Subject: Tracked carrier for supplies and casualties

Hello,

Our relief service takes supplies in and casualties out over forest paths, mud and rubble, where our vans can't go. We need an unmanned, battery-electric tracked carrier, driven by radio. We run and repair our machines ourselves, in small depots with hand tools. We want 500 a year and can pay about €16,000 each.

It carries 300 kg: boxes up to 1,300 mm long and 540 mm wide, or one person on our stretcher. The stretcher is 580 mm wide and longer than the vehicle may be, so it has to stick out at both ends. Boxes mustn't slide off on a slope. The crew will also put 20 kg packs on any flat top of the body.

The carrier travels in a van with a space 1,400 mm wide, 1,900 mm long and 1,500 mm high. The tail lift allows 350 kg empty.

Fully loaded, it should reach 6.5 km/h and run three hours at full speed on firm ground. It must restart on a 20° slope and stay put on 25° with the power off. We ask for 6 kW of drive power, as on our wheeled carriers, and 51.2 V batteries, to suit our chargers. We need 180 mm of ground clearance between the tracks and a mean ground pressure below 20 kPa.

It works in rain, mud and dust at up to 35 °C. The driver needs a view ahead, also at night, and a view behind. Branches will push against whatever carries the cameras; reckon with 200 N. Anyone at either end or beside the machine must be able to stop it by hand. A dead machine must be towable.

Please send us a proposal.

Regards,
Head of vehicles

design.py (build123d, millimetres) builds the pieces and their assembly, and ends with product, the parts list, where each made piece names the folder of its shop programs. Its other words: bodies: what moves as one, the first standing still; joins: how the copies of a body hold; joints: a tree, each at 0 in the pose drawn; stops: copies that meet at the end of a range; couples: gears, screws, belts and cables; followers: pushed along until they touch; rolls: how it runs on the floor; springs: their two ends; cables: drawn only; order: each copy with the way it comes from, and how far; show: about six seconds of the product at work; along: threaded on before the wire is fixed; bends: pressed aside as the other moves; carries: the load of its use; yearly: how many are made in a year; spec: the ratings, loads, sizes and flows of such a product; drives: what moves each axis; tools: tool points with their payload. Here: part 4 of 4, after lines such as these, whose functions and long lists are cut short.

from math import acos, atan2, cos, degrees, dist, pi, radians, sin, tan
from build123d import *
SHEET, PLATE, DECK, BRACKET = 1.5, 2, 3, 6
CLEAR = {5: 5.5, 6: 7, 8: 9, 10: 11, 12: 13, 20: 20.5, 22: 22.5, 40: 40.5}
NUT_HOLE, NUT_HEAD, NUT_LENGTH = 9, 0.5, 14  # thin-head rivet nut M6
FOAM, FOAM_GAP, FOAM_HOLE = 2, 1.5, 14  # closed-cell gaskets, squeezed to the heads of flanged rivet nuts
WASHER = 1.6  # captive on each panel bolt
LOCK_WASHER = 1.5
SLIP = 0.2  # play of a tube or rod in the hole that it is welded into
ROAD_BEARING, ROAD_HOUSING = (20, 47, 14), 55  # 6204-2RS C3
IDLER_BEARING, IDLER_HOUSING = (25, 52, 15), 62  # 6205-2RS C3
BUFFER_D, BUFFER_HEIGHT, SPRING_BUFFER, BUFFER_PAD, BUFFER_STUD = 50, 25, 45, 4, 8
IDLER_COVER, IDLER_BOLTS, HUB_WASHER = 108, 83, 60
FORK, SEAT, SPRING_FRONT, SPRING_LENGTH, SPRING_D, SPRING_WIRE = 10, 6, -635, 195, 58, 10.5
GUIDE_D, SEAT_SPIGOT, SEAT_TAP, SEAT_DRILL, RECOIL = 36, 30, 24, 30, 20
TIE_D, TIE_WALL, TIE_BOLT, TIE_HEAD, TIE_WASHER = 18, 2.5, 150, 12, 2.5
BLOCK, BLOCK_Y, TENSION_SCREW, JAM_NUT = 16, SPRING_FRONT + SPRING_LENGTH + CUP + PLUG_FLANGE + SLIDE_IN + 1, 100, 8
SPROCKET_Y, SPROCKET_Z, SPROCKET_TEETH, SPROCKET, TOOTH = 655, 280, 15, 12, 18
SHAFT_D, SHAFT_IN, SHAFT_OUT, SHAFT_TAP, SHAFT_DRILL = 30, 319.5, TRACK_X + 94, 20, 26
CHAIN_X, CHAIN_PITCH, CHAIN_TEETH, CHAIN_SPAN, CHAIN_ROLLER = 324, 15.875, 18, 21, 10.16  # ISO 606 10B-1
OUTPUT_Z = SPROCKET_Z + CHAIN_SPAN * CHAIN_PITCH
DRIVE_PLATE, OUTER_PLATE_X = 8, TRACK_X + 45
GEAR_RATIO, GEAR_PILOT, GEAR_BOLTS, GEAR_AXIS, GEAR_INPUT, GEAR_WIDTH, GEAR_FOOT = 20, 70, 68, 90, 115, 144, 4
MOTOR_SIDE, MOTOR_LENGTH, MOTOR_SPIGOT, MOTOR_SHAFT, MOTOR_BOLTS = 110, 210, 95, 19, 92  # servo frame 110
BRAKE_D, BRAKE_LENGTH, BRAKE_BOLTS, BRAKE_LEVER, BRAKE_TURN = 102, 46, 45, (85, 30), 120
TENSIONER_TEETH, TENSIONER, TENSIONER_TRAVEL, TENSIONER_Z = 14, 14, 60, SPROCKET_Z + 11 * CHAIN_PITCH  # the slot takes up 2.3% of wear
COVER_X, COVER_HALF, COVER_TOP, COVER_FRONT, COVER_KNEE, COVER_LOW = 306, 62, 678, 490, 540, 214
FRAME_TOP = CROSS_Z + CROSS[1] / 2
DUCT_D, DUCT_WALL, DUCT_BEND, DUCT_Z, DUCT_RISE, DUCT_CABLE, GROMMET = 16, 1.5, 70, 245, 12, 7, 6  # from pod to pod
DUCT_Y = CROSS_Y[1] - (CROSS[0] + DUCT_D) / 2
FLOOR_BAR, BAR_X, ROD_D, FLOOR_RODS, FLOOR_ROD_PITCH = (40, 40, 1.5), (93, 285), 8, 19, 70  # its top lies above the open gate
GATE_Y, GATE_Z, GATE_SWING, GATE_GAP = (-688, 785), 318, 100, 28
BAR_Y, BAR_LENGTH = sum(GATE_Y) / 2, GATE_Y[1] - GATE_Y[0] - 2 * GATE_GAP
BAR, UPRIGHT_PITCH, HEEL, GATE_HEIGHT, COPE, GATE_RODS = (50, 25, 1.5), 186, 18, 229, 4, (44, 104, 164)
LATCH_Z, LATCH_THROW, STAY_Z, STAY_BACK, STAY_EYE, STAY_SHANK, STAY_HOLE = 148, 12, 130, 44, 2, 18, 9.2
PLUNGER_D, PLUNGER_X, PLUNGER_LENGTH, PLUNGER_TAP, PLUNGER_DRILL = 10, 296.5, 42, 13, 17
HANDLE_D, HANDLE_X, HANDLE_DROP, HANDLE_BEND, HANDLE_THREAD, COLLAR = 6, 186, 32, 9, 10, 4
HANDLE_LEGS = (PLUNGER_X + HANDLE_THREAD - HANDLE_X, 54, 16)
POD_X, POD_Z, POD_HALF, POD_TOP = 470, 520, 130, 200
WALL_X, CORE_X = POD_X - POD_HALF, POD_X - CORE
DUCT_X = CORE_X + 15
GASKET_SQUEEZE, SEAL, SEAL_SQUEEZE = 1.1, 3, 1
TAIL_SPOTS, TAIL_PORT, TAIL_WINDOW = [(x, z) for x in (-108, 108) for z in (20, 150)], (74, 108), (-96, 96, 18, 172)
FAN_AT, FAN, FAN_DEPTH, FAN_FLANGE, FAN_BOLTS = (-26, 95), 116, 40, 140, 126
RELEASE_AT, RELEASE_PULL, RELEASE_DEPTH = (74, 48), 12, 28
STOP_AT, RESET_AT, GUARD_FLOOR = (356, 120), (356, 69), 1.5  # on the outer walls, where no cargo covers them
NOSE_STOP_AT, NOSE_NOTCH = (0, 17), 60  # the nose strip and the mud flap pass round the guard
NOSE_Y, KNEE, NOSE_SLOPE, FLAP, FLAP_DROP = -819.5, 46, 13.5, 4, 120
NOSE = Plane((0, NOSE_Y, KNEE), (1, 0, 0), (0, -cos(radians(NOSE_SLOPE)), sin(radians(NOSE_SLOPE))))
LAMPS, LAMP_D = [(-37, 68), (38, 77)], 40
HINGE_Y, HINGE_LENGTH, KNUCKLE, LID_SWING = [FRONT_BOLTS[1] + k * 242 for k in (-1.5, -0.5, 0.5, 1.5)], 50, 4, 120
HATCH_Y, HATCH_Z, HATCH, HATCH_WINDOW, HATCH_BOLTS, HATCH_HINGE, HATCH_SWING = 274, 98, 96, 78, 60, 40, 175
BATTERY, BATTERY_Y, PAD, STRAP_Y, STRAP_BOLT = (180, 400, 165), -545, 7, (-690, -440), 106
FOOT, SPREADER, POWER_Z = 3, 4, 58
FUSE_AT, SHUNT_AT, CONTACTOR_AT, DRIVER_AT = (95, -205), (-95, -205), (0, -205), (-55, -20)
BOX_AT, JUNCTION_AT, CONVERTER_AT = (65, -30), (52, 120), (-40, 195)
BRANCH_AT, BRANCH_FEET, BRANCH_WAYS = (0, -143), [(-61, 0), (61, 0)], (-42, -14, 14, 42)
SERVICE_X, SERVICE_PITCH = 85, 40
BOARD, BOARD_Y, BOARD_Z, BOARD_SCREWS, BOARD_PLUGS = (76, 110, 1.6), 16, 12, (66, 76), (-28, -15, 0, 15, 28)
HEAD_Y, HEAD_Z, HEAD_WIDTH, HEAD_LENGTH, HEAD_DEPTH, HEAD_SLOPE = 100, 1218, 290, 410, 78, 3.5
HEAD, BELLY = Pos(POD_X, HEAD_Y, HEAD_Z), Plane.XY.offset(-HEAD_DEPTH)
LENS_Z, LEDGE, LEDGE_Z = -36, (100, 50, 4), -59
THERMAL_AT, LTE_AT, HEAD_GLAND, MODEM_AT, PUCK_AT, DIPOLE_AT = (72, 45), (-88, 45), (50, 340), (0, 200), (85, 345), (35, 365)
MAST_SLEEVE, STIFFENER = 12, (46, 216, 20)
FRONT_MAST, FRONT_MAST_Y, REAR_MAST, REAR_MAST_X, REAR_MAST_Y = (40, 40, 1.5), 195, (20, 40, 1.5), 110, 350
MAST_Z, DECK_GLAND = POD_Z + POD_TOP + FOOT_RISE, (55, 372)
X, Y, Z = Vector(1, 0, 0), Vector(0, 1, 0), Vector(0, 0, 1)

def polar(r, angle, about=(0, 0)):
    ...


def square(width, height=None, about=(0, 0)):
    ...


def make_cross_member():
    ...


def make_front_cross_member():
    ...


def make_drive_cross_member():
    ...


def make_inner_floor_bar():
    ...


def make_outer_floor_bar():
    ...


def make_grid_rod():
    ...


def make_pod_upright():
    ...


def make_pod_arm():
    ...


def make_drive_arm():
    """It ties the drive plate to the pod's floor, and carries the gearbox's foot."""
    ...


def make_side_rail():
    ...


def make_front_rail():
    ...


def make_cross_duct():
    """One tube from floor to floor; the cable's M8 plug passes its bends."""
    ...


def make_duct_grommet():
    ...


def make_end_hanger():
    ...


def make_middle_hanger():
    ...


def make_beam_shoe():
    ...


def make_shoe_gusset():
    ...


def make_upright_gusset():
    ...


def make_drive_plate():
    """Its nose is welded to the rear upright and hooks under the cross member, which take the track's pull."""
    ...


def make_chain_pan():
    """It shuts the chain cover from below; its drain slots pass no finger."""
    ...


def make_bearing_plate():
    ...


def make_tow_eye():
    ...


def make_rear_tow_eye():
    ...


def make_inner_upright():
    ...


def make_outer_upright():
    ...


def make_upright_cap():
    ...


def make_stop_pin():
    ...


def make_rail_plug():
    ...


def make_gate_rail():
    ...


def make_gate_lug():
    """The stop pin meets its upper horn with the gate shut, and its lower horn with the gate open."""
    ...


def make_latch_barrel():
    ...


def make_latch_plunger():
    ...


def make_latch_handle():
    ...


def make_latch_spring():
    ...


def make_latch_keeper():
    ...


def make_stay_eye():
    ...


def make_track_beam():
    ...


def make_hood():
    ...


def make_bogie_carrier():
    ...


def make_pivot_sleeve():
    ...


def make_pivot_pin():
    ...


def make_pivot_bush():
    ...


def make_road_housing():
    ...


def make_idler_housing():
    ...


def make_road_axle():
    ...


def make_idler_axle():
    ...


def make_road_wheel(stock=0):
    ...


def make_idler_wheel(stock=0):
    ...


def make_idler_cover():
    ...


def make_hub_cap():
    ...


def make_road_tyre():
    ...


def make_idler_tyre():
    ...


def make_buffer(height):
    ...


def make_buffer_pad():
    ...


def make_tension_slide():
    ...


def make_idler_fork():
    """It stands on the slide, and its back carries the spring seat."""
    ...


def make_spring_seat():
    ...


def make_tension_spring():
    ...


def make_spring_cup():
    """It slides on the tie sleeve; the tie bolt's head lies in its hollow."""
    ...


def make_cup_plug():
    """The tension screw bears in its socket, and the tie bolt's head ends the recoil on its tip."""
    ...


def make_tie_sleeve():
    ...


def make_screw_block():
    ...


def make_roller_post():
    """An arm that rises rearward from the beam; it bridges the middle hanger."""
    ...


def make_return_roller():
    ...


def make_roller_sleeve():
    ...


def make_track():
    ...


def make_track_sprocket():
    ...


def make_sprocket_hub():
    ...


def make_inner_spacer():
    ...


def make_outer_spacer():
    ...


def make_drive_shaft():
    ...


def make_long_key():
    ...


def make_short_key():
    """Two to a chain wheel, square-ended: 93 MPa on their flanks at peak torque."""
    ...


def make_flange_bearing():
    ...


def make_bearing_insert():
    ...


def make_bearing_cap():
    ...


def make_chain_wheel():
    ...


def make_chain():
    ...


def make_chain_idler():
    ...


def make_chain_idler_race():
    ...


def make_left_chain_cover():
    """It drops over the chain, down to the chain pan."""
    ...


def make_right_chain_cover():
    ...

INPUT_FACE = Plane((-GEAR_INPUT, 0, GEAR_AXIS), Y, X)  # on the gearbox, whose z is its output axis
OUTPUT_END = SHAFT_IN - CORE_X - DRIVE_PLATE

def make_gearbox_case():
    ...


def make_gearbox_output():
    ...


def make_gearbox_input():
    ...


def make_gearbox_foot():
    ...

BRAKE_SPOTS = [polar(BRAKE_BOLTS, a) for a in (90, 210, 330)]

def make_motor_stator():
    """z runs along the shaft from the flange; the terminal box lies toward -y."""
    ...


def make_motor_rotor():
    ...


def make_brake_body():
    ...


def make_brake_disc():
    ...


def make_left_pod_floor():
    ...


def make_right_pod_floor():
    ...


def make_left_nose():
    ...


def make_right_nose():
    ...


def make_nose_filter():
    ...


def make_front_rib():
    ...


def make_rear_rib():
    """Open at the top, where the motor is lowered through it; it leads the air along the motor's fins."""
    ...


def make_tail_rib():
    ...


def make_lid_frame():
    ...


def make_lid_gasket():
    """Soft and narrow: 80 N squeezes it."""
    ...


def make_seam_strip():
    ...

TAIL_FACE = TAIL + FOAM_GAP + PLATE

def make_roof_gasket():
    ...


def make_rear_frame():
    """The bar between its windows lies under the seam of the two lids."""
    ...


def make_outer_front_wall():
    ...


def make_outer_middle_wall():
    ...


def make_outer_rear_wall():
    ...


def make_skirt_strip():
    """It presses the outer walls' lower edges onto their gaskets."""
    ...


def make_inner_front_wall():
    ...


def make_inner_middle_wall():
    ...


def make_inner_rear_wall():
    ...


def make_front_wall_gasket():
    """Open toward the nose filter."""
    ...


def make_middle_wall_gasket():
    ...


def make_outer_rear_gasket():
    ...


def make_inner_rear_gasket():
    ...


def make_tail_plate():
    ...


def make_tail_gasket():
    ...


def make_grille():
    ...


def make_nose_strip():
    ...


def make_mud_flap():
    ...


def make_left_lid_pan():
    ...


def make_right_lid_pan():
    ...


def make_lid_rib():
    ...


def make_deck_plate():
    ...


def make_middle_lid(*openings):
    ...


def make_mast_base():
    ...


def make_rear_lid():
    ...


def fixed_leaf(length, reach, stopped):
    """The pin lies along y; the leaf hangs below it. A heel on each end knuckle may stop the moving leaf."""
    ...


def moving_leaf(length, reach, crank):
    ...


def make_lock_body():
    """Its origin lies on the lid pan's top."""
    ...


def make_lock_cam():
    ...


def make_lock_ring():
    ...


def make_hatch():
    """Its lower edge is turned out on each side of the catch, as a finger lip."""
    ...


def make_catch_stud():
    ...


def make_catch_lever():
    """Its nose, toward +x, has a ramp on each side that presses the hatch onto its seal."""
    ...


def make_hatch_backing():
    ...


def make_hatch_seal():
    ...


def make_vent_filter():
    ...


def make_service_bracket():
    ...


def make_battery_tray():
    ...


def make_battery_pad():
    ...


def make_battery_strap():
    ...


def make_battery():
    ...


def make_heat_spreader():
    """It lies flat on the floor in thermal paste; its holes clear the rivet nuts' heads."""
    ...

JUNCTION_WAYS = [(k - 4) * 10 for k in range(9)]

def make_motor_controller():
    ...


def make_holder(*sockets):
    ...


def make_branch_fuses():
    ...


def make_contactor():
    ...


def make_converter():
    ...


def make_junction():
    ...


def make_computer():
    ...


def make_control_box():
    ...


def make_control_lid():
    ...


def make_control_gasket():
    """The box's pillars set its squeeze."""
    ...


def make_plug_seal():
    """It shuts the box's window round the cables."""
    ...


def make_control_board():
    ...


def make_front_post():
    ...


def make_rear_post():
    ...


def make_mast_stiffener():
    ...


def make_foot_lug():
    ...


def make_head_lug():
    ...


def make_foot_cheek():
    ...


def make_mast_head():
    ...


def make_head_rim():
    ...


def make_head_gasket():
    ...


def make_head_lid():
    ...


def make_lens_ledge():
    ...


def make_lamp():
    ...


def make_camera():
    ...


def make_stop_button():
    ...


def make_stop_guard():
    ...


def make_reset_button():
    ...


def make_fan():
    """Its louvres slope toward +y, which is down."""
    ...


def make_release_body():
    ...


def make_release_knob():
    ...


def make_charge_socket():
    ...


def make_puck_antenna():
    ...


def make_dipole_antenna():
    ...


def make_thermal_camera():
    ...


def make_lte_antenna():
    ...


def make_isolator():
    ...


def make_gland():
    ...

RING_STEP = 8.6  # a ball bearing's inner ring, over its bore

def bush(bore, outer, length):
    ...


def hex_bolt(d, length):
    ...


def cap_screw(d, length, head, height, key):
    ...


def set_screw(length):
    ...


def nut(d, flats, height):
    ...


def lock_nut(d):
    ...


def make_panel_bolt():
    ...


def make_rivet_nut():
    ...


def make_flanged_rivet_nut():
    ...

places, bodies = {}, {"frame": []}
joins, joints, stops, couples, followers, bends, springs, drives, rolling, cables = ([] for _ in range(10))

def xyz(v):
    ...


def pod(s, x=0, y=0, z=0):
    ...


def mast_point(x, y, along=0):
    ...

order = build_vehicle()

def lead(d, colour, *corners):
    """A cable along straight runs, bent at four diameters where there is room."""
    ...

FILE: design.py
def wire_pod(s):
    """Lays a pod's cables, and gives its half of the one that crosses to the other pod."""
    def at(x, y, z):
        return pod(s, x, y, z)

    def on(unit, x, y, z):
        return pod(s, unit[0] + x, unit[1] + y, z)

    motor_x, motor_z = CORE_X + DRIVE_PLATE + GEAR_AXIS - POD_X, OUTPUT_Z - POD_Z
    motor_back, box_z = SPROCKET_Y - GEAR_INPUT - MOTOR_LENGTH, motor_z + MOTOR_SIDE / 2 + 13
    switch, socket = (SERVICE_X - 49, HATCH_Y - SERVICE_PITCH / 2), (SERVICE_X - 22, HATCH_Y + SERVICE_PITCH / 2)
    feed, live = on(switch, 0, 0, HATCH_Z - 16), on(switch, 0, 0, HATCH_Z + 16)
    ways = [on(JUNCTION_AT, x, 0, 34.5) for x in JUNCTION_WAYS]

    for k, colour, holder in ((1, "red", FUSE_AT), (-1, "black", SHUNT_AT)):
        pole, post = at(k * 60, BATTERY_Y + BATTERY[1] / 2 + 12, POWER_Z), on(holder, 0, -35, POWER_Z)
        lead(10, colour, pole, pole + Y * 20, post - Y * 20, post)
    lead(10, "red", on(FUSE_AT, 0, 35, POWER_Z), at(95, -120, POWER_Z), at(98, 60, 82), at(98, 125, 82), feed - Y * 55, feed - Y * 5)
    lead(10, "red", live - Y * 5, live - Y * 70, at(-2, 116, 100), on(CONTACTOR_AT, 15, 70, 70), on(CONTACTOR_AT, 15, 5, 70))
    lead(10, "red", on(CONTACTOR_AT, -15, 5, 70), on(DRIVER_AT, 40, -75, POWER_Z))
    lead(10, "black", on(SHUNT_AT, 0, 35, POWER_Z), on(DRIVER_AT, -40, -75, POWER_Z))
    for colour, post, gland in (("yellow", -30, -28), ("green", 0, -14), ("blue", 30, 14)):  # phases
        end = at(motor_x + gland, motor_back + 15, box_z)
        lead(8, colour, on(DRIVER_AT, post, 75, POWER_Z), on(DRIVER_AT, post, 110, POWER_Z), end - Y * 90, end)
    plug, end = on(DRIVER_AT, 48, 25, 54), at(motor_x + 28, motor_back + 15, box_z)
    lead(5, "grey", plug, plug + Z * 35, end - Y * 90, end)  # Hall sensors
    plug, end = on(DRIVER_AT, -48, 25, 54), at(motor_x - 35, motor_back - BRAKE_LENGTH, motor_z - 10)
    lead(5, "black", plug, plug + Z * 30, at(-100, 180, 85), end - Y * 35, end)  # brake
    plug, contact = plug - Y * 4, on(CONTACTOR_AT, 0, -20, 66.5)
    lead(3, "red", plug, plug + Z * 76, contact + Z * 63.5, contact)  # the brake's plus, out and back through the auxiliary contact
    branch = [on(BRANCH_AT, x, 0, 34.5) for x in BRANCH_WAYS]
    post = on(FUSE_AT, 0, 30, 66.5)
    lead(5, "red", post, post + Z * 22, branch[3] + Z * 54, branch[3])  # charging, through its fuse
    lead(5, "red", branch[2], branch[2] + Z * 22, at(4, 116, 50), at(40, socket[1], 52), at(40, socket[1], HATCH_Z - 4), on(socket, 0, 0, HATCH_Z - 4))
    post = on(DRIVER_AT, -40, -70, 66)
    lead(5, "black", on(socket, 0, 0, HATCH_Z + 4), on(socket, -28, 0, HATCH_Z + 4), at(-75, 170, 112), post + Z * 45, post)
    plug, post = on(CONVERTER_AT, -42, 20, 38.5), on(CONTACTOR_AT, 15, 0, 78.5)
    lead(3, "red", post, post + Z * 18, branch[1] + Z * 62, branch[1])  # converter, through its fuse
    lead(3, "red", branch[0], branch[0] + Z * 44, at(-42, 60, 82), at(-88, 140, 102), plug + Z * 32, plug)
    plug, post = on(CONVERTER_AT, -42, -20, 38.5), on(SHUNT_AT, 0, 30, 66.5)
    lead(3, "black", plug, plug + Z * 22, at(-100, 135, 62), at(-100, 75, 80), at(-116, 20, 84), at(-116, -130, 88), post + Z * 24, post)
    plug = on(CONVERTER_AT, 42, -20, 38.5)
    lead(5, "black", plug, plug + Z * 26, ways[0] + Z * 30, ways[0])  # 12 V pair
    plug = on(DRIVER_AT, 48, -25, 54)
    lead(5, "grey", ways[2], ways[2] + Z * 60, plug + Z * 40, plug)  # CAN
    plug, meter = on(DRIVER_AT, -48, -25, 54), on(SHUNT_AT, 0, 0, 54.5)
    lead(4, "grey", plug, plug + Z * 50, meter + Z * 49.5, meter)  # CAN and 12 V, looped on to the shunt
    plug = on(CONTACTOR_AT, 0, 20, 66.5)
    lead(5, "black", ways[3], ways[3] + Z * 95, plug + Z * 60, plug)  # coil
    inner, outer = (at(*NOSE.from_local_coords((*spot, -26))) for spot in LAMPS)
    rim = X * s * LAMP_D / 2
    lead(5, "black", ways[4], ways[4] + Z * 105, at(100, -250, 125), at(100, -740, 125), outer + X * s * 64, outer + rim)
    lead(5, "black", outer - rim, inner + rim)
    end = at(TAIL_PORT[0], TAIL_FACE - (36 if s > 0 else 40 - GUARD_FLOOR), TAIL_PORT[1])
    lead(5, "black", ways[5], ways[5] + Z * 116, at(TAIL_PORT[0], 450, 150), end - Y * 60, end)  # rear camera, stop button
    end = at(FAN_AT[0], TAIL_FACE - FAN_DEPTH, FAN_AT[1])
    lead(4, "black", ways[7], ways[7] + Z * 124, at(58, 450, 158), at(58, 750, 140), end - Y * 35, end)  # fan
    button, reset = at(POD_HALF + GUARD_FLOOR - 40, *STOP_AT), at(POD_HALF - 30, *RESET_AT)
    lead(5, "black", ways[8], ways[8] + Z * 105, at(78, 310, 142), button - X * s * 24, button)  # stop loop
    lead(3, "black", button - Z * 6, button - X * s * 12 - Z * 6, reset - X * s * 20, reset)
    front = at(NOSE_STOP_AT[0], NOSE_Y - GUARD_FLOOR + 40, NOSE_STOP_AT[1])
    lead(4, "black", button + Z * 6, button - X * s * 20 + Z * 6, at(88, 310, 146), at(102, 130, 130), at(100, -250, 110), at(100, -700, 110),
         at(98, -765, 60), front + Y * 16, front)
    lever = polar(BRAKE_LEVER[0] - 5, 90 - BRAKE_TURN, (motor_x, motor_z))
    start, end = at(lever[0], motor_back - BRAKE_LEVER[1] + 4, lever[1]), at(RELEASE_AT[0], TAIL_FACE - RELEASE_DEPTH, RELEASE_AT[1])
    lead(5, "grey", start, start + Y * 160, end - Y * 180, end)  # Bowden cable of the brake release
    if s > 0:
        for x in BOARD_PLUGS:
            plug = on(BOX_AT, x, BOARD_Y + BOARD[1] / 2, 17)
            lead(5, "black", plug, (plug.X, JUNCTION_AT[1] - 12, plug.Z))
        wire_mast(ways[6])
    else:
        plug = on(BOX_AT, 40, 60, 40.5)
        lead(6, "grey", ways[6], ways[6] + Z * 34, plug + Z * 28, plug)
    mouth = at(DUCT_X - POD_X, DUCT_Y, 52)
    return [ways[1], ways[1] + Z * 44, at(-30, 150, 76), at(-108, 215, 52), mouth - Y * 60, mouth, (mouth.X, DUCT_Y, DUCT_Z)]


def wire_mast(start):
    def under(spot, z):
        return (HEAD * BELLY.location * Pos(*spot, z)).position

    gland, post_side = pod(1, *DECK_GLAND), REAR_MAST_X - REAR_MAST[0] / 2 - 6
    sockets = square(80, 120, MODEM_AT)
    lead(10, "black", start, start + Z * 120, gland + Z * 150, gland + Z * 265, mast_point(post_side, REAR_MAST_Y, 150), mast_point(post_side, REAR_MAST_Y, 275),
         under(HEAD_GLAND, -60), under(HEAD_GLAND, 62), under(sockets[3], 40) + Y * 6)
    lens = under((0, 36), HEAD_DEPTH + LENS_Z)
    lead(4, "black", lens, lens + Y * 30, under((0, MODEM_AT[1] - 74), 25))
    for spot, socket in ((LTE_AT, sockets[0]), (THERMAL_AT, sockets[2])):
        lead(4, "black", under(spot, 14), under(spot, 65), under(socket, 65), under(socket, 42.5))
    for spot, x in ((PUCK_AT, 20), (DIPOLE_AT, -20)):
        stud, port = (HEAD * Rot(HEAD_SLOPE, 0, 0) * Pos(*spot, FOAM_GAP + PLATE - 14)).position, under((x, MODEM_AT[1] + 74), 22)
        lead(3, "black", stud, stud - Z * 62, port + Y * 20, port)


lead(DUCT_CABLE, "grey", *wire_pod(1), *wire_pod(-1)[::-1])


def copies(piece, shape):
    return [at * shape for at in places[piece]]


if __name__ == "__main__":
    assembly = Compound(children=[
        *copies("Cross member", make_cross_member()),  # Cross member
        *copies("Front cross member", make_front_cross_member()),  # Front cross member
        *copies("Drive cross member", make_drive_cross_member()),  # Drive cross member
        *copies("Inner floor bar", make_inner_floor_bar()),  # Inner floor bar
        *copies("Outer floor bar", make_outer_floor_bar()),  # Outer floor bar
        *copies("Grid rod", make_grid_rod()),  # Grid rod
        *copies("Pod upright", make_pod_upright()),  # Pod upright
        *copies("Pod arm", make_pod_arm()),  # Pod arm
        *copies("Drive arm", make_drive_arm()),  # Drive arm
        *copies("Beam shoe", make_beam_shoe()),  # Beam shoe
        *copies("Shoe gusset", make_shoe_gusset()),  # Shoe gusset
        *copies("Upright gusset", make_upright_gusset()),  # Upright gusset
        *copies("Drive plate", make_drive_plate()),  # Drive plate
        *copies("Chain pan", make_chain_pan()),  # Chain pan
        *copies("Bearing plate", make_bearing_plate()),  # Bearing plate
        *copies("Tow eye", make_tow_eye()),  # Tow eye
        *copies("Rear tow eye", make_rear_tow_eye()),  # Rear tow eye
        *copies("Side rail", make_side_rail()),  # Side rail
        *copies("Front rail", make_front_rail()),  # Front rail
        *copies("Cross duct", make_cross_duct()),  # Cross duct
        *copies("Inner upright", make_inner_upright()),  # Inner upright
        *copies("Outer upright", make_outer_upright()),  # Outer upright
        *copies("Upright cap", make_upright_cap()),  # Upright cap
        *copies("Gate rail", make_gate_rail()),  # Gate rail
        *copies("Gate lug", make_gate_lug()),  # Gate lug
        *copies("Stop pin", make_stop_pin()),  # Stop pin
        *copies("Latch barrel", make_latch_barrel()),  # Latch barrel
        *copies("Latch plunger", make_latch_plunger()),  # Latch plunger
        *copies("Latch handle", make_latch_handle()),  # Latch handle
        *copies("Latch spring", make_latch_spring()),  # Latch spring
        *copies("Latch keeper", make_latch_keeper()),  # Latch keeper
        *copies("Track beam", make_track_beam()),  # Track beam
        *copies("Buffer pad", make_buffer_pad()),  # Buffer pad
        *copies("End hanger", make_end_hanger()),  # End hanger
        *copies("Middle hanger", make_middle_hanger()),  # Middle hanger
        *copies("Hood", make_hood()),  # Hood
        *copies("Bogie carrier", make_bogie_carrier()),  # Bogie carrier
        *copies("Pivot sleeve", make_pivot_sleeve()),  # Pivot sleeve
        *copies("Pivot pin", make_pivot_pin()),  # Pivot pin
        *copies("Road housing", make_road_housing()),  # Road housing
        *copies("Road axle", make_road_axle()),  # Road axle
        *copies("Road wheel", make_road_wheel()),  # Road wheel
        *copies("Road tyre", make_road_tyre()),  # Road tyre
        *copies("Idler housing", make_idler_housing()),  # Idler housing
        *copies("Idler axle", make_idler_axle()),  # Idler axle
        *copies("Idler wheel", make_idler_wheel()),  # Idler wheel
        *copies("Idler tyre", make_idler_tyre()),  # Idler tyre
        *copies("Idler cover", make_idler_cover()),  # Idler cover
        *copies("Tension slide", make_tension_slide()),  # Tension slide
        *copies("Idler fork", make_idler_fork()),  # Idler fork
        *copies("Spring seat", make_spring_seat()),  # Spring seat
        *copies("Tension spring", make_tension_spring()),  # Tension spring
        *copies("Spring cup", make_spring_cup()),  # Spring cup
        *copies("Cup plug", make_cup_plug()),  # Cup plug
        *copies("Tie sleeve", make_tie_sleeve()),  # Tie sleeve
        *copies("Screw block", make_screw_block()),  # Screw block
        *copies("Roller post", make_roller_post()),  # Roller post
        *copies("Track sprocket", make_track_sprocket()),  # Track sprocket
        *copies("Sprocket hub", make_sprocket_hub()),  # Sprocket hub
        *copies("Drive shaft", make_drive_shaft()),  # Drive shaft
        *copies("Inner spacer", make_inner_spacer()),  # Inner spacer
        *copies("Outer spacer", make_outer_spacer()),  # Outer spacer
        *copies("Gearbox foot", make_gearbox_foot()),  # Gearbox foot
        *copies("Left chain cover", make_left_chain_cover()),  # Left chain cover
        *copies("Right chain cover", make_right_chain_cover()),  # Right chain cover
        *copies("Left pod floor", make_left_pod_floor()),  # Left pod floor
        *copies("Right pod floor", make_right_pod_floor()),  # Right pod floor
        *copies("Left nose", make_left_nose()),  # Left nose
        *copies("Right nose", make_right_nose()),  # Right nose
        *copies("Front rib", make_front_rib()),  # Front rib
        *copies("Rear rib", make_rear_rib()),  # Rear rib
        *copies("Tail rib", make_tail_rib()),  # Tail rib
        *copies("Lid frame", make_lid_frame()),  # Lid frame
        *copies("Rear frame", make_rear_frame()),  # Rear frame
        *copies("Lid gasket", make_lid_gasket()),  # Lid gasket
        *copies("Seam strip", make_seam_strip()),  # Seam strip
        *copies("Roof gasket", make_roof_gasket()),  # Roof gasket
        *copies("Front wall gasket", make_front_wall_gasket()),  # Front wall gasket
        *copies("Middle wall gasket", make_middle_wall_gasket()),  # Middle wall gasket
        *copies("Outer rear gasket", make_outer_rear_gasket()),  # Outer rear gasket
        *copies("Inner rear gasket", make_inner_rear_gasket()),  # Inner rear gasket
        *copies("Tail gasket", make_tail_gasket()),  # Tail gasket
        *copies("Outer front wall", make_outer_front_wall()),  # Outer front wall
        *copies("Outer middle wall", make_outer_middle_wall()),  # Outer middle wall
        *copies("Outer rear wall", make_outer_rear_wall()),  # Outer rear wall
        *copies("Skirt strip", make_skirt_strip()),  # Skirt strip
        *copies("Inner front wall", make_inner_front_wall()),  # Inner front wall
        *copies("Inner middle wall", make_inner_middle_wall()),  # Inner middle wall
        *copies("Inner rear wall", make_inner_rear_wall()),  # Inner rear wall
        *copies("Tail plate", make_tail_plate()),  # Tail plate
        *copies("Grille", make_grille()),  # Grille
        *copies("Nose strip", make_nose_strip()),  # Nose strip
        *copies("Mud flap", make_mud_flap()),  # Mud flap
        *copies("Left lid pan", make_left_lid_pan()),  # Left lid pan
        *copies("Right lid pan", make_right_lid_pan()),  # Right lid pan
        *copies("Lid rib", make_lid_rib()),  # Lid rib
        *copies("Deck plate", make_deck_plate()),  # Deck plate
        *copies("Middle lid", make_middle_lid()),  # Middle lid
        *copies("Rear lid", make_rear_lid()),  # Rear lid
        *copies("Hatch", make_hatch()),  # Hatch
        *copies("Hatch backing", make_hatch_backing()),  # Hatch backing
        *copies("Hatch seal", make_hatch_seal()),  # Hatch seal
        *copies("Vent filter", make_vent_filter()),  # Vent filter
        *copies("Nose filter", make_nose_filter()),  # Nose filter
        *copies("Service bracket", make_service_bracket()),  # Service bracket
        *copies("Battery tray", make_battery_tray()),  # Battery tray
        *copies("Battery pad", make_battery_pad()),  # Battery pad

        *copies("Battery strap", make_battery_strap()),  # Battery strap
        *copies("Heat spreader", make_heat_spreader()),  # Heat spreader
        *copies("Control box", make_control_box()),  # Control box
        *copies("Control lid", make_control_lid()),  # Control lid
        *copies("Control gasket", make_control_gasket()),  # Control gasket
        *copies("Plug seal", make_plug_seal()),  # Plug seal
        *copies("Control board", make_control_board()),  # Control board
        *copies("Mast base", make_mast_base()),  # Mast base
        *copies("Mast stiffener", make_mast_stiffener()),  # Mast stiffener
        *copies("Foot lug", make_foot_lug()),  # Foot lug
        *copies("Foot cheek", make_foot_cheek()),  # Foot cheek
        *copies("Front post", make_front_post()),  # Front post
        *copies("Rear post", make_rear_post()),  # Rear post
        *copies("Mast head", make_mast_head()),  # Mast head
        *copies("Head rim", make_head_rim()),  # Head rim
        *copies("Head gasket", make_head_gasket()),  # Head gasket
        *copies("Head lug", make_head_lug()),  # Head lug
        *copies("Lens ledge", make_lens_ledge()),  # Lens ledge
        *copies("Head lid", make_head_lid()),  # Head lid
        *copies("Track", make_track()),  # Track
        *copies("Spring buffer", make_buffer(SPRING_BUFFER)),  # Spring buffer
        *copies("End buffer", make_buffer(BUFFER_HEIGHT)),  # End buffer
        *copies("Middle buffer", make_buffer(BUFFER_HEIGHT)),  # Middle buffer
        *copies("Return roller", make_return_roller()),  # Return roller
        *copies("Roller sleeve", make_roller_sleeve()),  # Roller sleeve
        *copies("Pivot bush", make_pivot_bush()),  # Pivot bush
        *copies("Road bearing inner", bush(ROAD_BEARING[0], ROAD_BEARING[0] + RING_STEP, ROAD_BEARING[2])),  # Road bearing inner
        *copies("Road bearing outer", bush(ROAD_BEARING[0] + RING_STEP + 0.1, *ROAD_BEARING[1:])),  # Road bearing outer
        *copies("Idler bearing inner", bush(IDLER_BEARING[0], IDLER_BEARING[0] + RING_STEP, IDLER_BEARING[2])),  # Idler bearing inner
        *copies("Idler bearing outer", bush(IDLER_BEARING[0] + RING_STEP + 0.1, *IDLER_BEARING[1:])),  # Idler bearing outer
        *copies("Road hub washer", bush(10.5, 50, DECK)),  # Road hub washer
        *copies("Idler hub washer", bush(10.5, HUB_WASHER, DECK)),  # Idler hub washer
        *copies("Hub cap", make_hub_cap()),  # Hub cap
        *copies("Pivot washer", bush(13, 37, DECK)),  # Pivot washer
        *copies("Shaft washer", bush(8.4, 40, DECK)),  # Shaft washer
        *copies("Lock washer M10", bush(10.5, 16, LOCK_WASHER)),  # Lock washer M10
        *copies("Lock washer M6", bush(6.4, 10, LOCK_WASHER)),  # Lock washer M6
        *copies("Lock washer M8", bush(8.4, 13, LOCK_WASHER)),  # Lock washer M8
        *copies("Lock washer M5", bush(5.3, 9, LOCK_WASHER)),  # Lock washer M5
        *copies("Front post sleeve", bush(8.4, MAST_SLEEVE, FRONT_MAST[0])),  # Front post sleeve
        *copies("Rear post sleeve", bush(8.4, MAST_SLEEVE, REAR_MAST[0])),  # Rear post sleeve
        *copies("Crush sleeve", bush(6.4, STAY_HOLE - SLIP, BAR[0])),  # Crush sleeve
        *copies("Latch collar", bush(HANDLE_D + SLIP, 12, COLLAR)),  # Latch collar
        *copies("Rail plug", make_rail_plug()),  # Rail plug
        *copies("Flange bearing", make_flange_bearing()),  # Flange bearing
        *copies("Bearing insert", make_bearing_insert()),  # Bearing insert
        *copies("Bearing cap", make_bearing_cap()),  # Bearing cap
        *copies("Long key", make_long_key()),  # Long key
        *copies("Short key", make_short_key()),  # Short key
        *copies("Chain wheel", make_chain_wheel()),  # Chain wheel
        *copies("Chain", make_chain()),  # Chain
        *copies("Chain idler", make_chain_idler()),  # Chain idler
        *copies("Chain idler race", make_chain_idler_race()),  # Chain idler race
        *copies("Chain idler spacer", bush(CLEAR[12], 26, CORE_X - CHAIN_X - TENSIONER / 2)),  # Chain idler spacer
        *copies("Cover spacer", bush(6.4, 12, CORE_X - COVER_X - SHEET)),  # Cover spacer
        *copies("Nose spacer", bush(6.4, 12, FLAP)),  # Nose spacer
        *copies("Gearbox case", make_gearbox_case()),  # Gearbox case
        *copies("Gearbox input", make_gearbox_input()),  # Gearbox input
        *copies("Gearbox output", make_gearbox_output()),  # Gearbox output
        *copies("Motor stator", make_motor_stator()),  # Motor stator
        *copies("Motor rotor", make_motor_rotor()),  # Motor rotor
        *copies("Brake body", make_brake_body()),  # Brake body
        *copies("Brake disc", make_brake_disc()),  # Brake disc
        *copies("Battery", make_battery()),  # Battery
        *copies("Fuse", make_holder()),  # Fuse
        *copies("Branch fuses", make_branch_fuses()),  # Branch fuses
        *copies("Shunt", make_holder((0, 0))),  # Shunt
        *copies("Contactor", make_contactor()),  # Contactor
        *copies("Motor controller", make_motor_controller()),  # Motor controller
        *copies("Converter", make_converter()),  # Converter
        *copies("Junction block", make_junction()),  # Junction block
        *copies("Computer", make_computer()),  # Computer
        *copies("Modem", make_computer()),  # Modem
        *copies("Isolator", make_isolator()),  # Isolator
        *copies("Charge socket", make_charge_socket()),  # Charge socket
        *copies("Stop button", make_stop_button()),  # Stop button
        *copies("Stop guard", make_stop_guard()),  # Stop guard
        *copies("Reset button", make_reset_button()),  # Reset button
        *copies("Fan", make_fan()),  # Fan
        *copies("Release body", make_release_body()),  # Release body
        *copies("Release knob", make_release_knob()),  # Release knob
        *copies("Lamp", make_lamp()),  # Lamp
        *copies("Camera", make_camera()),  # Camera
        *copies("Thermal camera", make_thermal_camera()),  # Thermal camera
        *copies("LTE antenna", make_lte_antenna()),  # LTE antenna
        *copies("Puck antenna", make_puck_antenna()),  # Puck antenna
        *copies("Dipole antenna", make_dipole_antenna()),  # Dipole antenna
        *copies("Cable gland", make_gland()),  # Cable gland
        *copies("Duct grommet", make_duct_grommet()),  # Duct grommet
        *copies("Lid hinge fixed", fixed_leaf(HINGE_LENGTH, 26, True)),  # Lid hinge fixed
        *copies("Lid hinge moving", moving_leaf(HINGE_LENGTH, 13, 0)),  # Lid hinge moving
        *copies("Hatch hinge fixed", fixed_leaf(HATCH_HINGE, 18, False)),  # Hatch hinge fixed
        *copies("Hatch hinge moving", moving_leaf(HATCH_HINGE, 26, SHEET + SEAL - SEAL_SQUEEZE)),  # Hatch hinge moving
        *copies("Hatch catch stud", make_catch_stud()),  # Hatch catch stud
        *copies("Hatch catch lever", make_catch_lever()),  # Hatch catch lever
        *copies("Lid latch body", make_lock_body()),  # Lid latch body
        *copies("Lid latch cam", make_lock_cam()),  # Lid latch cam
        *copies("Lid latch ring", make_lock_ring()),  # Lid latch ring
        *copies("Stay eye", make_stay_eye()),  # Stay eye
        *copies("Panel bolt", make_panel_bolt()),  # Panel bolt
        *copies("Rivet nut", make_rivet_nut()),  # Rivet nut
        *copies("Flanged rivet nut", make_flanged_rivet_nut()),  # Flanged rivet nut
        *copies("Panel nut M20", nut(20, 26, 5)),  # Panel nut M20
        *copies("Panel nut M22", nut(22, 27, 5)),  # Panel nut M22
        *copies("Panel nut M40", nut(40, 46, 5)),  # Panel nut M40
        *copies("Washer M12", bush(13, 24, TIE_WASHER)),  # Washer M12
        *copies("Washer M10", bush(10.5, 20, PLATE)),  # Washer M10
        *copies("Tension screw", hex_bolt(16, TENSION_SCREW)),  # Tension screw
        *copies("Tie bolt", cap_screw(12, TIE_BOLT, 18, TIE_HEAD, 10)),  # Tie bolt
        *copies("Jam nut M16", nut(16, 24, JAM_NUT)),  # Jam nut M16
        *copies("Thin nut M8", nut(8, 13, 4)),  # Thin nut M8
        *copies("Bolt M5x12", hex_bolt(5, 12)),  # Bolt M5x12
        *copies("Bolt M6x16", hex_bolt(6, 16)),  # Bolt M6x16
        *copies("Bolt M6x25", hex_bolt(6, 25)),  # Bolt M6x25
        *copies("Bolt M6x50", hex_bolt(6, 50)),  # Bolt M6x50
        *copies("Bolt M6x60", hex_bolt(6, 60)),  # Bolt M6x60
        *copies("Bolt M8x16", hex_bolt(8, 16)),  # Bolt M8x16
        *copies("Bolt M8x20", hex_bolt(8, 20)),  # Bolt M8x20
        *copies("Bolt M8x40", hex_bolt(8, 40)),  # Bolt M8x40
        *copies("Bolt M8x60", hex_bolt(8, 60)),  # Bolt M8x60
        *copies("Bolt M10x25", hex_bolt(10, 25)),  # Bolt M10x25
        *copies("Bolt M12x55", hex_bolt(12, 55)),  # Bolt M12x55
        *copies("Bolt M12x90", hex_bolt(12, 90)),  # Bolt M12x90
        *copies("Bolt M12x100", hex_bolt(12, 100)),  # Bolt M12x100
        *copies("Lock nut M5", lock_nut(5)),  # Lock nut M5
        *copies("Lock nut M6", lock_nut(6)),  # Lock nut M6
        *copies("Lock nut M8", lock_nut(8)),  # Lock nut M8
        *copies("Lock nut M12", lock_nut(12)),  # Lock nut M12
        *copies("Screw M8x25", cap_screw(8, 25, 13, 8, 6)),  # Screw M8x25
        *copies("Screw M5x55", cap_screw(5, 55, 8.5, 5, 4)),  # Screw M5x55
        *copies("Tapping screw", cap_screw(2.9, 9.5, 5.5, 2.4, 2)),  # Tapping screw
        *copies("Set screw M6x6", set_screw(6)),  # Set screw M6x6
        *copies("Set screw M6x8", set_screw(8)),  # Set screw M6x8
    ])


def made(folder, material, finish):
    return {"folder": folder, "material": material, "finish": finish}


def bought(name, material, finish, grams, *threads):
    return {"bought": name, "material": material, "finish": finish, "grams": grams, **({"threads": list(threads)} if threads else {})}


def male(d, pitch, to):
    return {"male": True, "d": d, "pitch": pitch, "from": [0, 0, 0], "to": [0, 0, to]}


def female(d, pitch, start, run):
    return {"male": False, "d": d, "pitch": pitch, "from": xyz(start), "to": xyz(Vector(start) + run)}


S235, S355, DC01, C45, ALU = "mild steel S235", "structural steel S355", "steel DC01", "steel C45", "aluminium 5052-H32"
GREEN, BLACK, ZINC = "#456345 paint", "#222426 paint", "zinc steel"
MOTOR_UNIT = "brushless motor 48 V 3 kW 4000 rpm, finned frame 110, with Hall sensors and thermistor"
GEAR_UNIT = "bevel-helical gearbox 20:1, 250 Nm, output shaft 30"
BRAKE_UNIT = "spring-applied holding brake 8 Nm 48 V 20 W with release lever"  # 160 Nm at the sprocket: it holds 30 degrees loaded
RELEASE_UNIT = "twist-to-lock pull handle M20 with Bowden cable"
IDLER_UNIT = "idler sprocket 10B-1, 14 hardened teeth, on a sealed ball bearing, bore 12"
ROAD_BEARING_UNIT, IDLER_BEARING_UNIT = "sealed ball bearing 6204-2RS C3", "sealed ball bearing 6205-2RS C3"
FLANGE_UNIT = "flange ball bearing unit UCF206"
ROLLER_UNIT = "roller 90 x 50 on sealed ball bearings"
LID_HINGE_UNIT = "weld-on hinge 50 with 120 degree stop"
HATCH_HINGE_UNIT = "cranked bond-on torque hinge 40, 0.5 Nm"
CATCH_UNIT = "quarter-turn swivel catch M8 with detent"
LATCH_UNIT = "quarter-turn cam latch M22 with detent"
HANDLE_TIP = X * HANDLE_LEGS[0]

product = {
    "name": "Tracked cargo carrier",
    "yearly": 500,
    "pieces": {
        "Cross member": made("cross_member", S355, BLACK),
        "Front cross member": made("front_cross_member", S235, BLACK),
        "Drive cross member": made("drive_cross_member", S355, BLACK),
        "Inner floor bar": made("inner_floor_bar", S235, GREEN),
        "Outer floor bar": made("outer_floor_bar", S235, GREEN),
        "Grid rod": made("grid_rod", S235, GREEN),
        "Pod upright": made("pod_upright", S355, BLACK),
        "Pod arm": made("pod_arm", S355, BLACK),
        "Drive arm": made("drive_arm", S355, BLACK),
        "Beam shoe": made("beam_shoe", S355, BLACK),
        "Shoe gusset": made("shoe_gusset", S355, BLACK),
        "Upright gusset": made("upright_gusset", S355, BLACK),
        "Drive plate": made("drive_plate", S355, BLACK),
        "Chain pan": made("chain_pan", DC01, BLACK),
        "Bearing plate": made("bearing_plate", S355, BLACK),
        "Tow eye": made("tow_eye", S355, BLACK),
        "Rear tow eye": made("rear_tow_eye", S355, BLACK),
        "Side rail": made("side_rail", S235, BLACK),
        "Front rail": made("front_rail", S235, BLACK),
        "Cross duct": made("cross_duct", S235, BLACK),
        "Inner upright": made("inner_upright", S235, GREEN),
        "Outer upright": made("outer_upright", S235, GREEN),
        "Upright cap": made("upright_cap", DC01, GREEN),
        "Gate rail": made("gate_rail", S355, GREEN),
        "Gate lug": made("gate_lug", S355, GREEN),
        "Stop pin": made("stop_pin", S355, GREEN),
        "Latch barrel": made("latch_barrel", S355, GREEN),
        "Latch plunger": made("latch_plunger", "stainless steel 303", "stainless steel") | {"threads": [female(6, 1, (0, 0, 0), Z * PLUNGER_TAP)]},
        "Latch handle": made("latch_handle", S235, GREEN) | {"threads": [female(6, 1, HANDLE_TIP, -X * (HANDLE_THREAD + 2)) | {"male": True}]},
        "Latch spring": made("latch_spring", "stainless steel 304", "stainless steel"),
        "Latch keeper": made("latch_keeper", ALU, GREEN),
        "Track beam": made("track_beam", S355, BLACK),
        "Buffer pad": made("buffer_pad", S355, BLACK),
        "End hanger": made("end_hanger", S355, BLACK),
        "Middle hanger": made("middle_hanger", S355, BLACK),
        "Hood": made("hood", DC01, BLACK),
        "Bogie carrier": made("bogie_carrier", S355, BLACK),
        "Pivot sleeve": made("pivot_sleeve", S355, BLACK),
        "Pivot pin": made("pivot_pin", C45, "chrome"),
        "Road housing": made("road_housing", S355, BLACK),
        "Road axle": made("road_axle", C45, "blackened steel"),
        "Road wheel": made("road_wheel", "aluminium A380", BLACK),
        "Road tyre": made("road_tyre", "rubber NR", "black rubber"),
        "Idler housing": made("idler_housing", S355, BLACK),
        "Idler axle": made("idler_axle", C45, "blackened steel"),
        "Idler wheel": made("idler_wheel", "aluminium A380", BLACK),
        "Idler tyre": made("idler_tyre", "rubber NR", "black rubber"),
        "Idler cover": made("idler_cover", ALU, BLACK),
        "Tension slide": made("tension_slide", S355, BLACK),
        "Idler fork": made("idler_fork", S355, BLACK),
        "Spring seat": made("spring_seat", S355, BLACK) | {"threads": [female(12, 1.75, (0, 0, SEAT + SEAT_SPIGOT), -Z * SEAT_TAP)]},
        "Tension spring": made("tension_spring", "spring steel", BLACK),
        "Spring cup": made("spring_cup", C45, "zinc steel"),
        "Cup plug": made("cup_plug", C45, ZINC),
        "Tie sleeve": made("tie_sleeve", S355, ZINC),
        "Screw block": made("screw_block", S355, BLACK) | {"threads": [female(16, 2, (0, 0, 0), Y * BLOCK)]},
        "Roller post": made("roller_post", S355, BLACK),
        "Track sprocket": made("track_sprocket", "wear steel 450 HB", BLACK),
        "Sprocket hub": made("sprocket_hub", S355, BLACK),
        "Drive shaft": made("drive_shaft", "alloy steel 42CrMo4", ZINC),
        "Inner spacer": made("inner_spacer", S355, ZINC),
        "Outer spacer": made("outer_spacer", S355, ZINC),
        "Gearbox foot": made("gearbox_foot", S355, BLACK),
        "Left chain cover": made("left_chain_cover", ALU, GREEN),
        "Right chain cover": made("right_chain_cover", ALU, GREEN),
        "Left pod floor": made("left_pod_floor", DC01, GREEN),
        "Right pod floor": made("right_pod_floor", DC01, GREEN),
        "Left nose": made("left_nose", DC01, GREEN),
        "Right nose": made("right_nose", DC01, GREEN),
        "Front rib": made("front_rib", DC01, GREEN),
        "Rear rib": made("rear_rib", DC01, GREEN),
        "Tail rib": made("tail_rib", DC01, GREEN),
        "Lid frame": made("lid_frame", ALU, GREEN),
        "Rear frame": made("rear_frame", DC01, GREEN),
        "Lid gasket": made("lid_gasket", "foam", "black rubber"),
        "Seam strip": made("seam_strip", "foam", "black rubber"),
        "Roof gasket": made("roof_gasket", "foam", "black rubber"),
        "Front wall gasket": made("front_wall_gasket", "foam", "black rubber"),
        "Middle wall gasket": made("middle_wall_gasket", "foam", "black rubber"),
        "Outer rear gasket": made("outer_rear_gasket", "foam", "black rubber"),
        "Inner rear gasket": made("inner_rear_gasket", "foam", "black rubber"),
        "Tail gasket": made("tail_gasket", "foam", "black rubber"),
        "Outer front wall": made("outer_front_wall", ALU, GREEN),
        "Outer middle wall": made("outer_middle_wall", ALU, GREEN),
        "Outer rear wall": made("outer_rear_wall", ALU, GREEN),
        "Skirt strip": made("skirt_strip", ALU, GREEN),
        "Inner front wall": made("inner_front_wall", ALU, GREEN),
        "Inner middle wall": made("inner_middle_wall", ALU, GREEN),
        "Inner rear wall": made("inner_rear_wall", ALU, GREEN),
        "Tail plate": made("tail_plate", ALU, GREEN),
        "Grille": made("grille", DC01, GREEN),
        "Nose strip": made("nose_strip", DC01, GREEN),
        "Mud flap": made("mud_flap", "rubber EPDM", "#23272f rubber"),
        "Left lid pan": made("left_lid_pan", ALU, GREEN),
        "Right lid pan": made("right_lid_pan", ALU, GREEN),
        "Lid rib": made("lid_rib", ALU, GREEN),
        "Deck plate": made("deck_plate", ALU, GREEN),
        "Middle lid": made("middle_lid", ALU, GREEN),
        "Rear lid": made("rear_lid", ALU, GREEN),
        "Hatch": made("hatch", ALU, GREEN),
        "Hatch backing": made("hatch_backing", ALU, GREEN),
        "Hatch seal": made("hatch_seal", "foam", "black rubber"),
        "Vent filter": made("vent_filter", "foam", "black rubber"),
        "Nose filter": made("nose_filter", "foam", "black rubber"),
        "Service bracket": made("service_bracket", DC01, GREEN),
        "Battery tray": made("battery_tray", DC01, GREEN),
        "Battery pad": made("battery_pad", "foam", "black rubber"),
        "Battery strap": made("battery_strap", DC01, "zinc steel"),
        "Heat spreader": made("heat_spreader", ALU, "aluminium"),
        "Control box": made("control_box", "PC-ABS V0", "grey plastic"),
        "Control lid": made("control_lid", ALU, "aluminium"),
        "Control gasket": made("control_gasket", "foam", "black rubber"),
        "Plug seal": made("plug_seal", "foam", "black rubber"),
        "Control board": made("control_board", "FR4", "green plastic"),
        "Mast base": made("mast_base", S355, GREEN),
        "Mast stiffener": made("mast_stiffener", DC01, GREEN),
        "Foot lug": made("foot_lug", S235, GREEN),
        "Foot cheek": made("foot_cheek", S235, GREEN),
        "Front post": made("front_post", S235, GREEN),
        "Rear post": made("rear_post", S235, GREEN),
        "Mast head": made("mast_head", ALU, GREEN),
        "Head rim": made("head_rim", ALU, GREEN),
        "Head gasket": made("head_gasket", "foam", "black rubber"),
        "Head lug": made("head_lug", ALU, GREEN),
        "Lens ledge": made("lens_ledge", ALU, GREEN),
        "Head lid": made("head_lid", ALU, GREEN),
        "Track": bought("rubber track 180 x 42 x 81, with steel cores, cords and open drive windows", "rubber NR", "black rubber", 16500),
        "Spring buffer": bought("polyurethane buffer 50 x 45, 100 N/mm, M8 stud cut to length", "TPU", "#a3242a plastic", 115, male(8, 1.25, BUFFER_STUD)),
        "End buffer": bought("polyurethane buffer 50 x 25, M8 stud cut to length", "TPU", "#a3242a plastic", 70, male(8, 1.25, BUFFER_STUD)),
        "Middle buffer": bought("rubber buffer 50 x 25, M8 stud cut to length", "rubber NR", "black rubber", 70, male(8, 1.25, BUFFER_STUD)),
        "Return roller": bought(ROLLER_UNIT, "PA6", "#4a2a24 plastic", 330),
        "Roller sleeve": bought(ROLLER_UNIT, "steel", ZINC, 110),
        "Pivot bush": bought("flanged plain bush 20 x 26 x 15", "sintered bronze", "bronze", 27),
        "Road bearing inner": bought(ROAD_BEARING_UNIT, "steel", "steel", 30),
        "Road bearing outer": bought(ROAD_BEARING_UNIT, "steel", "steel", 76),
        "Idler bearing inner": bought(IDLER_BEARING_UNIT, "steel", "steel", 40),
        "Idler bearing outer": bought(IDLER_BEARING_UNIT, "steel", "steel", 88),
        "Road hub washer": bought("body washer 10.5 x 50 x 3", "steel", ZINC, 44),
        "Idler hub washer": bought("body washer 10.5 x 60 x 3", "steel", "blackened steel", 64),
        "Hub cap": bought("press-on hub cap 60", "PP", "black plastic", 8),
        "Pivot washer": bought("washer ISO 7093 M12", "steel", ZINC, 22),
        "Shaft washer": bought("body washer 8.4 x 40 x 3", "steel", ZINC, 28),
        "Lock washer M10": bought("ribbed lock washer M10", "spring steel", ZINC, 1.3),
        "Lock washer M6": bought("ribbed lock washer M6", "spring steel", ZINC, 0.5),
        "Lock washer M8": bought("ribbed lock washer M8", "spring steel", ZINC, 0.9),
        "Lock washer M5": bought("ribbed lock washer M5", "spring steel", ZINC, 0.4),
        "Front post sleeve": bought("spacer 8.4 x 12 x 40", S235, GREEN, 18),
        "Rear post sleeve": bought("spacer 8.4 x 12 x 20", S235, GREEN, 9),
        "Crush sleeve": bought("spacer 6.4 x 9 x 50", S235, GREEN, 12),
        "Latch collar": bought("spacer 6.2 x 12 x 4", S235, GREEN, 3),
        "Rail plug": bought("ribbed rubber plug for tube 20 x 2.5", "rubber EPDM", "#456345 plastic", 3),
        "Flange bearing": bought(FLANGE_UNIT, "cast iron", BLACK, 850),
        "Bearing insert": bought(FLANGE_UNIT, "steel", "steel", 200, female(6, 1, (21, 0, 35.5), -X * 6)),
        "Bearing cap": bought("press-on end cap for UCF206", "PP", "dark grey plastic", 15),
        "Long key": bought("parallel key DIN 6885 A 8 x 7 x 56", "steel", "steel", 24),
        "Short key": bought("parallel key DIN 6885 B 8 x 7 x 32", "steel", "steel", 14),
        "Chain wheel": bought("chain sprocket 10B-1, 18 hardened teeth, bore 30 with two keyways", "steel", "blackened steel", 600),
        "Chain": bought("roller chain 10B-1, 60 links", "steel", "steel", 900),
        "Chain idler": bought(IDLER_UNIT, "steel", "blackened steel", 230),
        "Chain idler race": bought(IDLER_UNIT, "steel", "steel", 45),
        "Chain idler spacer": bought("spacer 13 x 26 x 12.5", "steel", ZINC, 39),
        "Cover spacer": bought("spacer 6.4 x 12 x 36", "aluminium", "aluminium", 7),
        "Nose spacer": bought("spacer 6.4 x 12 x 4", "aluminium", "aluminium", 1),
        "Gearbox case": bought(GEAR_UNIT, "aluminium", "#8d99a6 paint", 3900, *[female(8, 1.25, (*spot, 0), Z * 16) for spot in square(GEAR_BOLTS)],
                               *[female(8, 1.25, (*spot, GEAR_WIDTH), -Z * 16) for spot in square(GEAR_BOLTS)],
                               *[female(8, 1.25, INPUT_FACE.from_local_coords(spot), X * 15) for spot in square(MOTOR_BOLTS)]),
        "Gearbox input": bought(GEAR_UNIT, "steel", "steel", 500),
        "Gearbox output": bought(GEAR_UNIT, "steel", "steel", 2100, female(8, 1.25, (0, 0, OUTPUT_END), Z * SHAFT_TAP)),
        "Motor stator": bought(MOTOR_UNIT, "aluminium", BLACK, 5900, *[female(5, 0.8, (*spot, -MOTOR_LENGTH), Z * 12) for spot in BRAKE_SPOTS]),
        "Motor rotor": bought(MOTOR_UNIT, "steel", "steel", 2800),
        "Brake body": bought(BRAKE_UNIT, "steel", ZINC, 1500),
        "Brake disc": bought(BRAKE_UNIT, "steel", "steel", 200),
        "Battery": bought("LiFePO4 battery pack 51.2 V 45 Ah with BMS protection, thermistor and carrying handles", "ABS", "#24508c plastic", 18000),
        "Fuse": bought("fuse 150 A 80 V in ANL holder", "PBT-GF30", "#b8651b plastic", 150),
        "Branch fuses": bought("fuses 40 A and 5 A, 80 V, in a two-way holder", "PBT-GF30", "#b8651b plastic", 70),
        "Shunt": bought("current shunt 200 A with isolated CAN, 12 V, on insulating base", "PBT-GF30", "black plastic", 180),
        "Contactor": bought("contactor 200 A 80 V with precharge resistor and auxiliary contact 60 V 1 A, coil 12 V 4 W", "PBT-GF30", "black plastic", 400),
        "Motor controller": bought("BLDC motor controller 48 V 150 A peak with isolated CAN and brake output", "aluminium", "aluminium", 1400),
        "Converter": bought("isolated DC-DC converter 48 V to 12 V 10 A, fused", "aluminium", "aluminium", 350),
        "Junction block": bought("harness junction block with keyed sockets", "PA6", "grey plastic", 90),
        "Computer": bought("video computer 12 V 15 W with network switch and inertial sensor", "aluminium", BLACK, 550),
        "Modem": bought("radio and LTE modem 12 V 12 W with GNSS receiver", "aluminium", "aluminium", 450),
        "Isolator": bought("battery isolator switch 275 A 60 V", "PA6-GF30", "#c0281e plastic", 200, male(22, 1.5, 14)),
        "Charge socket": bought("keyed charge socket 60 V 30 A, M22", "PA6", "black plastic", 40, male(22, 1.5, -24)),
        "Stop button": bought("latching emergency stop switch, 22 mm, 12 V 6 A", "PA6", "#c0281e plastic", 60, male(22, 1.5, -40)),
        "Stop guard": bought("aluminium guard collar 56 for a 22 mm mushroom head", "aluminium", BLACK, 30),
        "Reset button": bought("sealed push switch, 22 mm, 12 V 2 A", "PA6", "dark grey plastic", 30, male(22, 1.5, -30)),
        "Fan": bought("louvred filter fan 12 V 14 W, 150 m3/h, IP54", "ASA", "black plastic", 450),
        "Release body": bought(RELEASE_UNIT, "brass", "nickel", 65, male(20, 1.5, -RELEASE_DEPTH)),
        "Release knob": bought(RELEASE_UNIT, "steel", "#c0281e paint", 45),
        "Lamp": bought("LED lamp 12 V 3 W, M40 barrel", "aluminium", "chrome", 70, male(LAMP_D, 1.5, -36)),
        "Camera": bought("camera 12 V 1 W, M22 barrel", "aluminium", "chrome", 40, male(22, 1.5, -36)),
        "Thermal camera": bought("night driving camera 12 V 2 W, M20 stud", "aluminium", BLACK, 260, male(20, 1.5, 14)),
        "LTE antenna": bought("low LTE antenna, M20 stud", "ASA", "black plastic", 60, male(20, 1.5, 14)),
        "Puck antenna": bought("GNSS puck antenna, M20 stud", "ASA", "black plastic", 90, male(20, 1.5, -14)),
        "Dipole antenna": bought("radio dipole antenna, M20 stud", "ASA", "black plastic", 30, male(20, 1.5, -14)),
        "Cable gland": bought("cable gland M20 x 1.5", "PA6", "black plastic", 12, male(20, 1.5, -10)),
        "Duct grommet": bought("split cable grommet 13 x 7", "rubber EPDM", "black rubber", 2),
        "Lid hinge fixed": bought(LID_HINGE_UNIT, ALU, GREEN, 16),
        "Lid hinge moving": bought(LID_HINGE_UNIT, ALU, GREEN, 5),
        "Hatch hinge fixed": bought(HATCH_HINGE_UNIT, ALU, GREEN, 8),
        "Hatch hinge moving": bought(HATCH_HINGE_UNIT, ALU, GREEN, 7),
        "Hatch catch stud": bought(CATCH_UNIT, "stainless steel 304", "stainless steel", 8, male(8, 1.25, -8)),
        "Hatch catch lever": bought(CATCH_UNIT, "zinc", GREEN, 14),
        "Lid latch body": bought(LATCH_UNIT, "zinc", GREEN, 35, male(22, 1.5, 7)),
        "Lid latch cam": bought(LATCH_UNIT, "steel", "blackened steel", 35),
        "Lid latch ring": bought("ring nut M22 x 1.5", "zinc", GREEN, 45, female(22, 1.5, (0, 0, 0), Z * 8)),
        "Stay eye": bought("swaged eye for 3 mm wire rope", "stainless steel 304", "stainless steel", 3),
        "Panel bolt": bought("hexagon bolt M6 x 16 with captive washer and locking, sealing thread patch", "steel", ZINC, 6, male(6, 1, WASHER - 16)),
        "Rivet nut": bought("thin-head rivet nut M6", "steel", ZINC, 3, female(6, 1, (0, 0, 0), -Z * NUT_LENGTH)),
        "Flanged rivet nut": bought("flat-head rivet nut M6", "steel", ZINC, 4, female(6, 1, (0, 0, 0), -Z * NUT_LENGTH)),
        "Panel nut M20": bought("panel nut M20 x 1.5", "brass", "nickel", 10, female(20, 1.5, (0, 0, 0), Z * 5)),
        "Panel nut M22": bought("panel nut M22 x 1.5", "brass", "nickel", 10, female(22, 1.5, (0, 0, 0), Z * 5)),
        "Panel nut M40": bought("panel nut M40 x 1.5", "brass", "nickel", 24, female(40, 1.5, (0, 0, 0), Z * 5)),
        "Washer M12": {"bought": "ISO7089 M12"},
        "Washer M10": {"bought": "ISO7089 M10"},
        "Tension screw": {"bought": "ISO4017 M16x100"},
        "Tie bolt": {"bought": "ISO4762 M12x150"},
        "Jam nut M16": {"bought": "ISO4035 M16"},
        "Thin nut M8": {"bought": "ISO4035 M8"},
        "Bolt M5x12": {"bought": "ISO4017 M5x12"},
        "Bolt M6x16": {"bought": "ISO4017 M6x16"},
        "Bolt M6x25": {"bought": "ISO4017 M6x25"},
        "Bolt M6x50": {"bought": "ISO4017 M6x50"},
        "Bolt M6x60": {"bought": "ISO4017 M6x60"},
        "Bolt M8x16": {"bought": "ISO4017 M8x16"},
        "Bolt M8x20": {"bought": "ISO4017 M8x20"},
        "Bolt M8x40": {"bought": "ISO4017 M8x40"},
        "Bolt M8x60": {"bought": "ISO4017 M8x60"},
        "Bolt M10x25": {"bought": "ISO4017 M10x25"},
        "Bolt M12x55": {"bought": "ISO4017 M12x55"},
        "Bolt M12x90": {"bought": "ISO4017 M12x90"},
        "Bolt M12x100": {"bought": "ISO4017 M12x100"},
        "Lock nut M5": {"bought": "ISO7040 M5"},
        "Lock nut M6": {"bought": "ISO7040 M6"},
        "Lock nut M8": {"bought": "ISO7040 M8"},
        "Lock nut M12": {"bought": "ISO7040 M12"},
        "Screw M8x25": {"bought": "ISO4762 M8x25"},
        "Screw M5x55": {"bought": "ISO4762 M5x55"},
        "Tapping screw": {"bought": "TAPPING 2.9x9.5"},
        "Set screw M6x6": {"bought": "ISO4026 M6x6"},
        "Set screw M6x8": {"bought": "ISO4026 M6x8"},
    },
    "bodies": bodies,
    "joins": joins,
    "joints": joints,
    "stops": stops,
    "couples": couples,
    "followers": followers,
    "bends": bends,
    "springs": springs,
    "drives": drives,
    "rolls": {"along": [0, -1, 0], "wheels": rolling},
    # 51.2 V rail, one a pod, 150 A (drive: 65 A rated, 110 A peak): battery > fuse > isolator > contactor > motor controller > shunt > battery,
    #   25 mm2. The two rails aren't joined: each pack drives its own track, and each isolator makes its pod dead.
    #   The charge socket, 30 A on 6 mm2, lies between fuse and isolator, behind a 40 A fuse of its own.
    # 12 V rail, 10 A a pod: an isolated converter behind the isolator and a 5 A fuse feeds the junction block; video stays on when the drives are cut.
    # Motor: three 16 mm2 phases from its controller. Hall sensors and thermistor: a signal cable to that controller.
    # Brake, 48 V 0.4 A: the controller's brake output, which opens 150 ms after the torque has built up, in series with the contactor's
    #   auxiliary contact, so that a coasting motor can't hold it off.
    # Shunt: CAN and 12 V from the controller's second socket; it reports the pack's current and charge.
    # Fan, 12 V 1.2 A: junction block. It draws air in at the nose, past battery and controller, and at the side vents, along the motor;
    #   120 m3/h take away the rated loss of 650 W with 16 K.
    # Control board: J1 12 V, J2 CAN to both controllers and shunts, computer and modem, J3 12 V, stop loop and both reset buttons,
    #   J4 contactor coils 0.7 A, J5 lamps 1 A. Each JST XH plug has its own number of ways and fits its own socket only
    # Cross cable, 12 cores, plugged at both junction blocks: CAN, a video pair, stop loop, and the right pod's reset button, coil and lamps, 12 V.
    # Five stop buttons, in series with the coils, as is the board's watchdog switch: any one drops both contactors, and the brakes close.
    # Control software: it caps the speed at 6.5 km/h, and stops both tracks as soon as either pack fails.
    # Head cameras and antennas: modem > mast cable > left junction block. Rear camera: left junction block. Computer: right one.
    "cables": cables,
    "order": order,
    "tools": [{"on": "Inner floor bar-1", "at": [0, BAR_Y, FRAME_TOP + FLOOR_BAR[1]], "payload_kg": 300}],
    "carries": [{"on": ["Inner floor bar-1", "Inner floor bar-2", "Outer floor bar-1", "Outer floor bar-2"], "newtons": 2950}],
    "show": [
        {"move": {"roll": 1200}, "seconds": 1.8},
        {"move": {"gate left bolt": LATCH_THROW, "gate right bolt": LATCH_THROW, "right lid latch 1": 90, "right lid latch 2": 90}, "seconds": 0.3},
        {"move": {"gate": GATE_SWING - 3, "right lid": 110}, "seconds": 1.1},
        {"move": {"gate": 0, "right lid": 0}, "seconds": 0.9},
        {"move": {"gate left bolt": 0, "gate right bolt": 0, "right lid latch 1": 0, "right lid latch 2": 0}, "seconds": 0.3},
        {"move": {"roll": 0}, "seconds": 1.6},
    ],
    "spec": {"grams": 290000, "size": [1256, 1702, 1330], "volts": 51.2, "watts": 6000, "run_hours": 3},
}
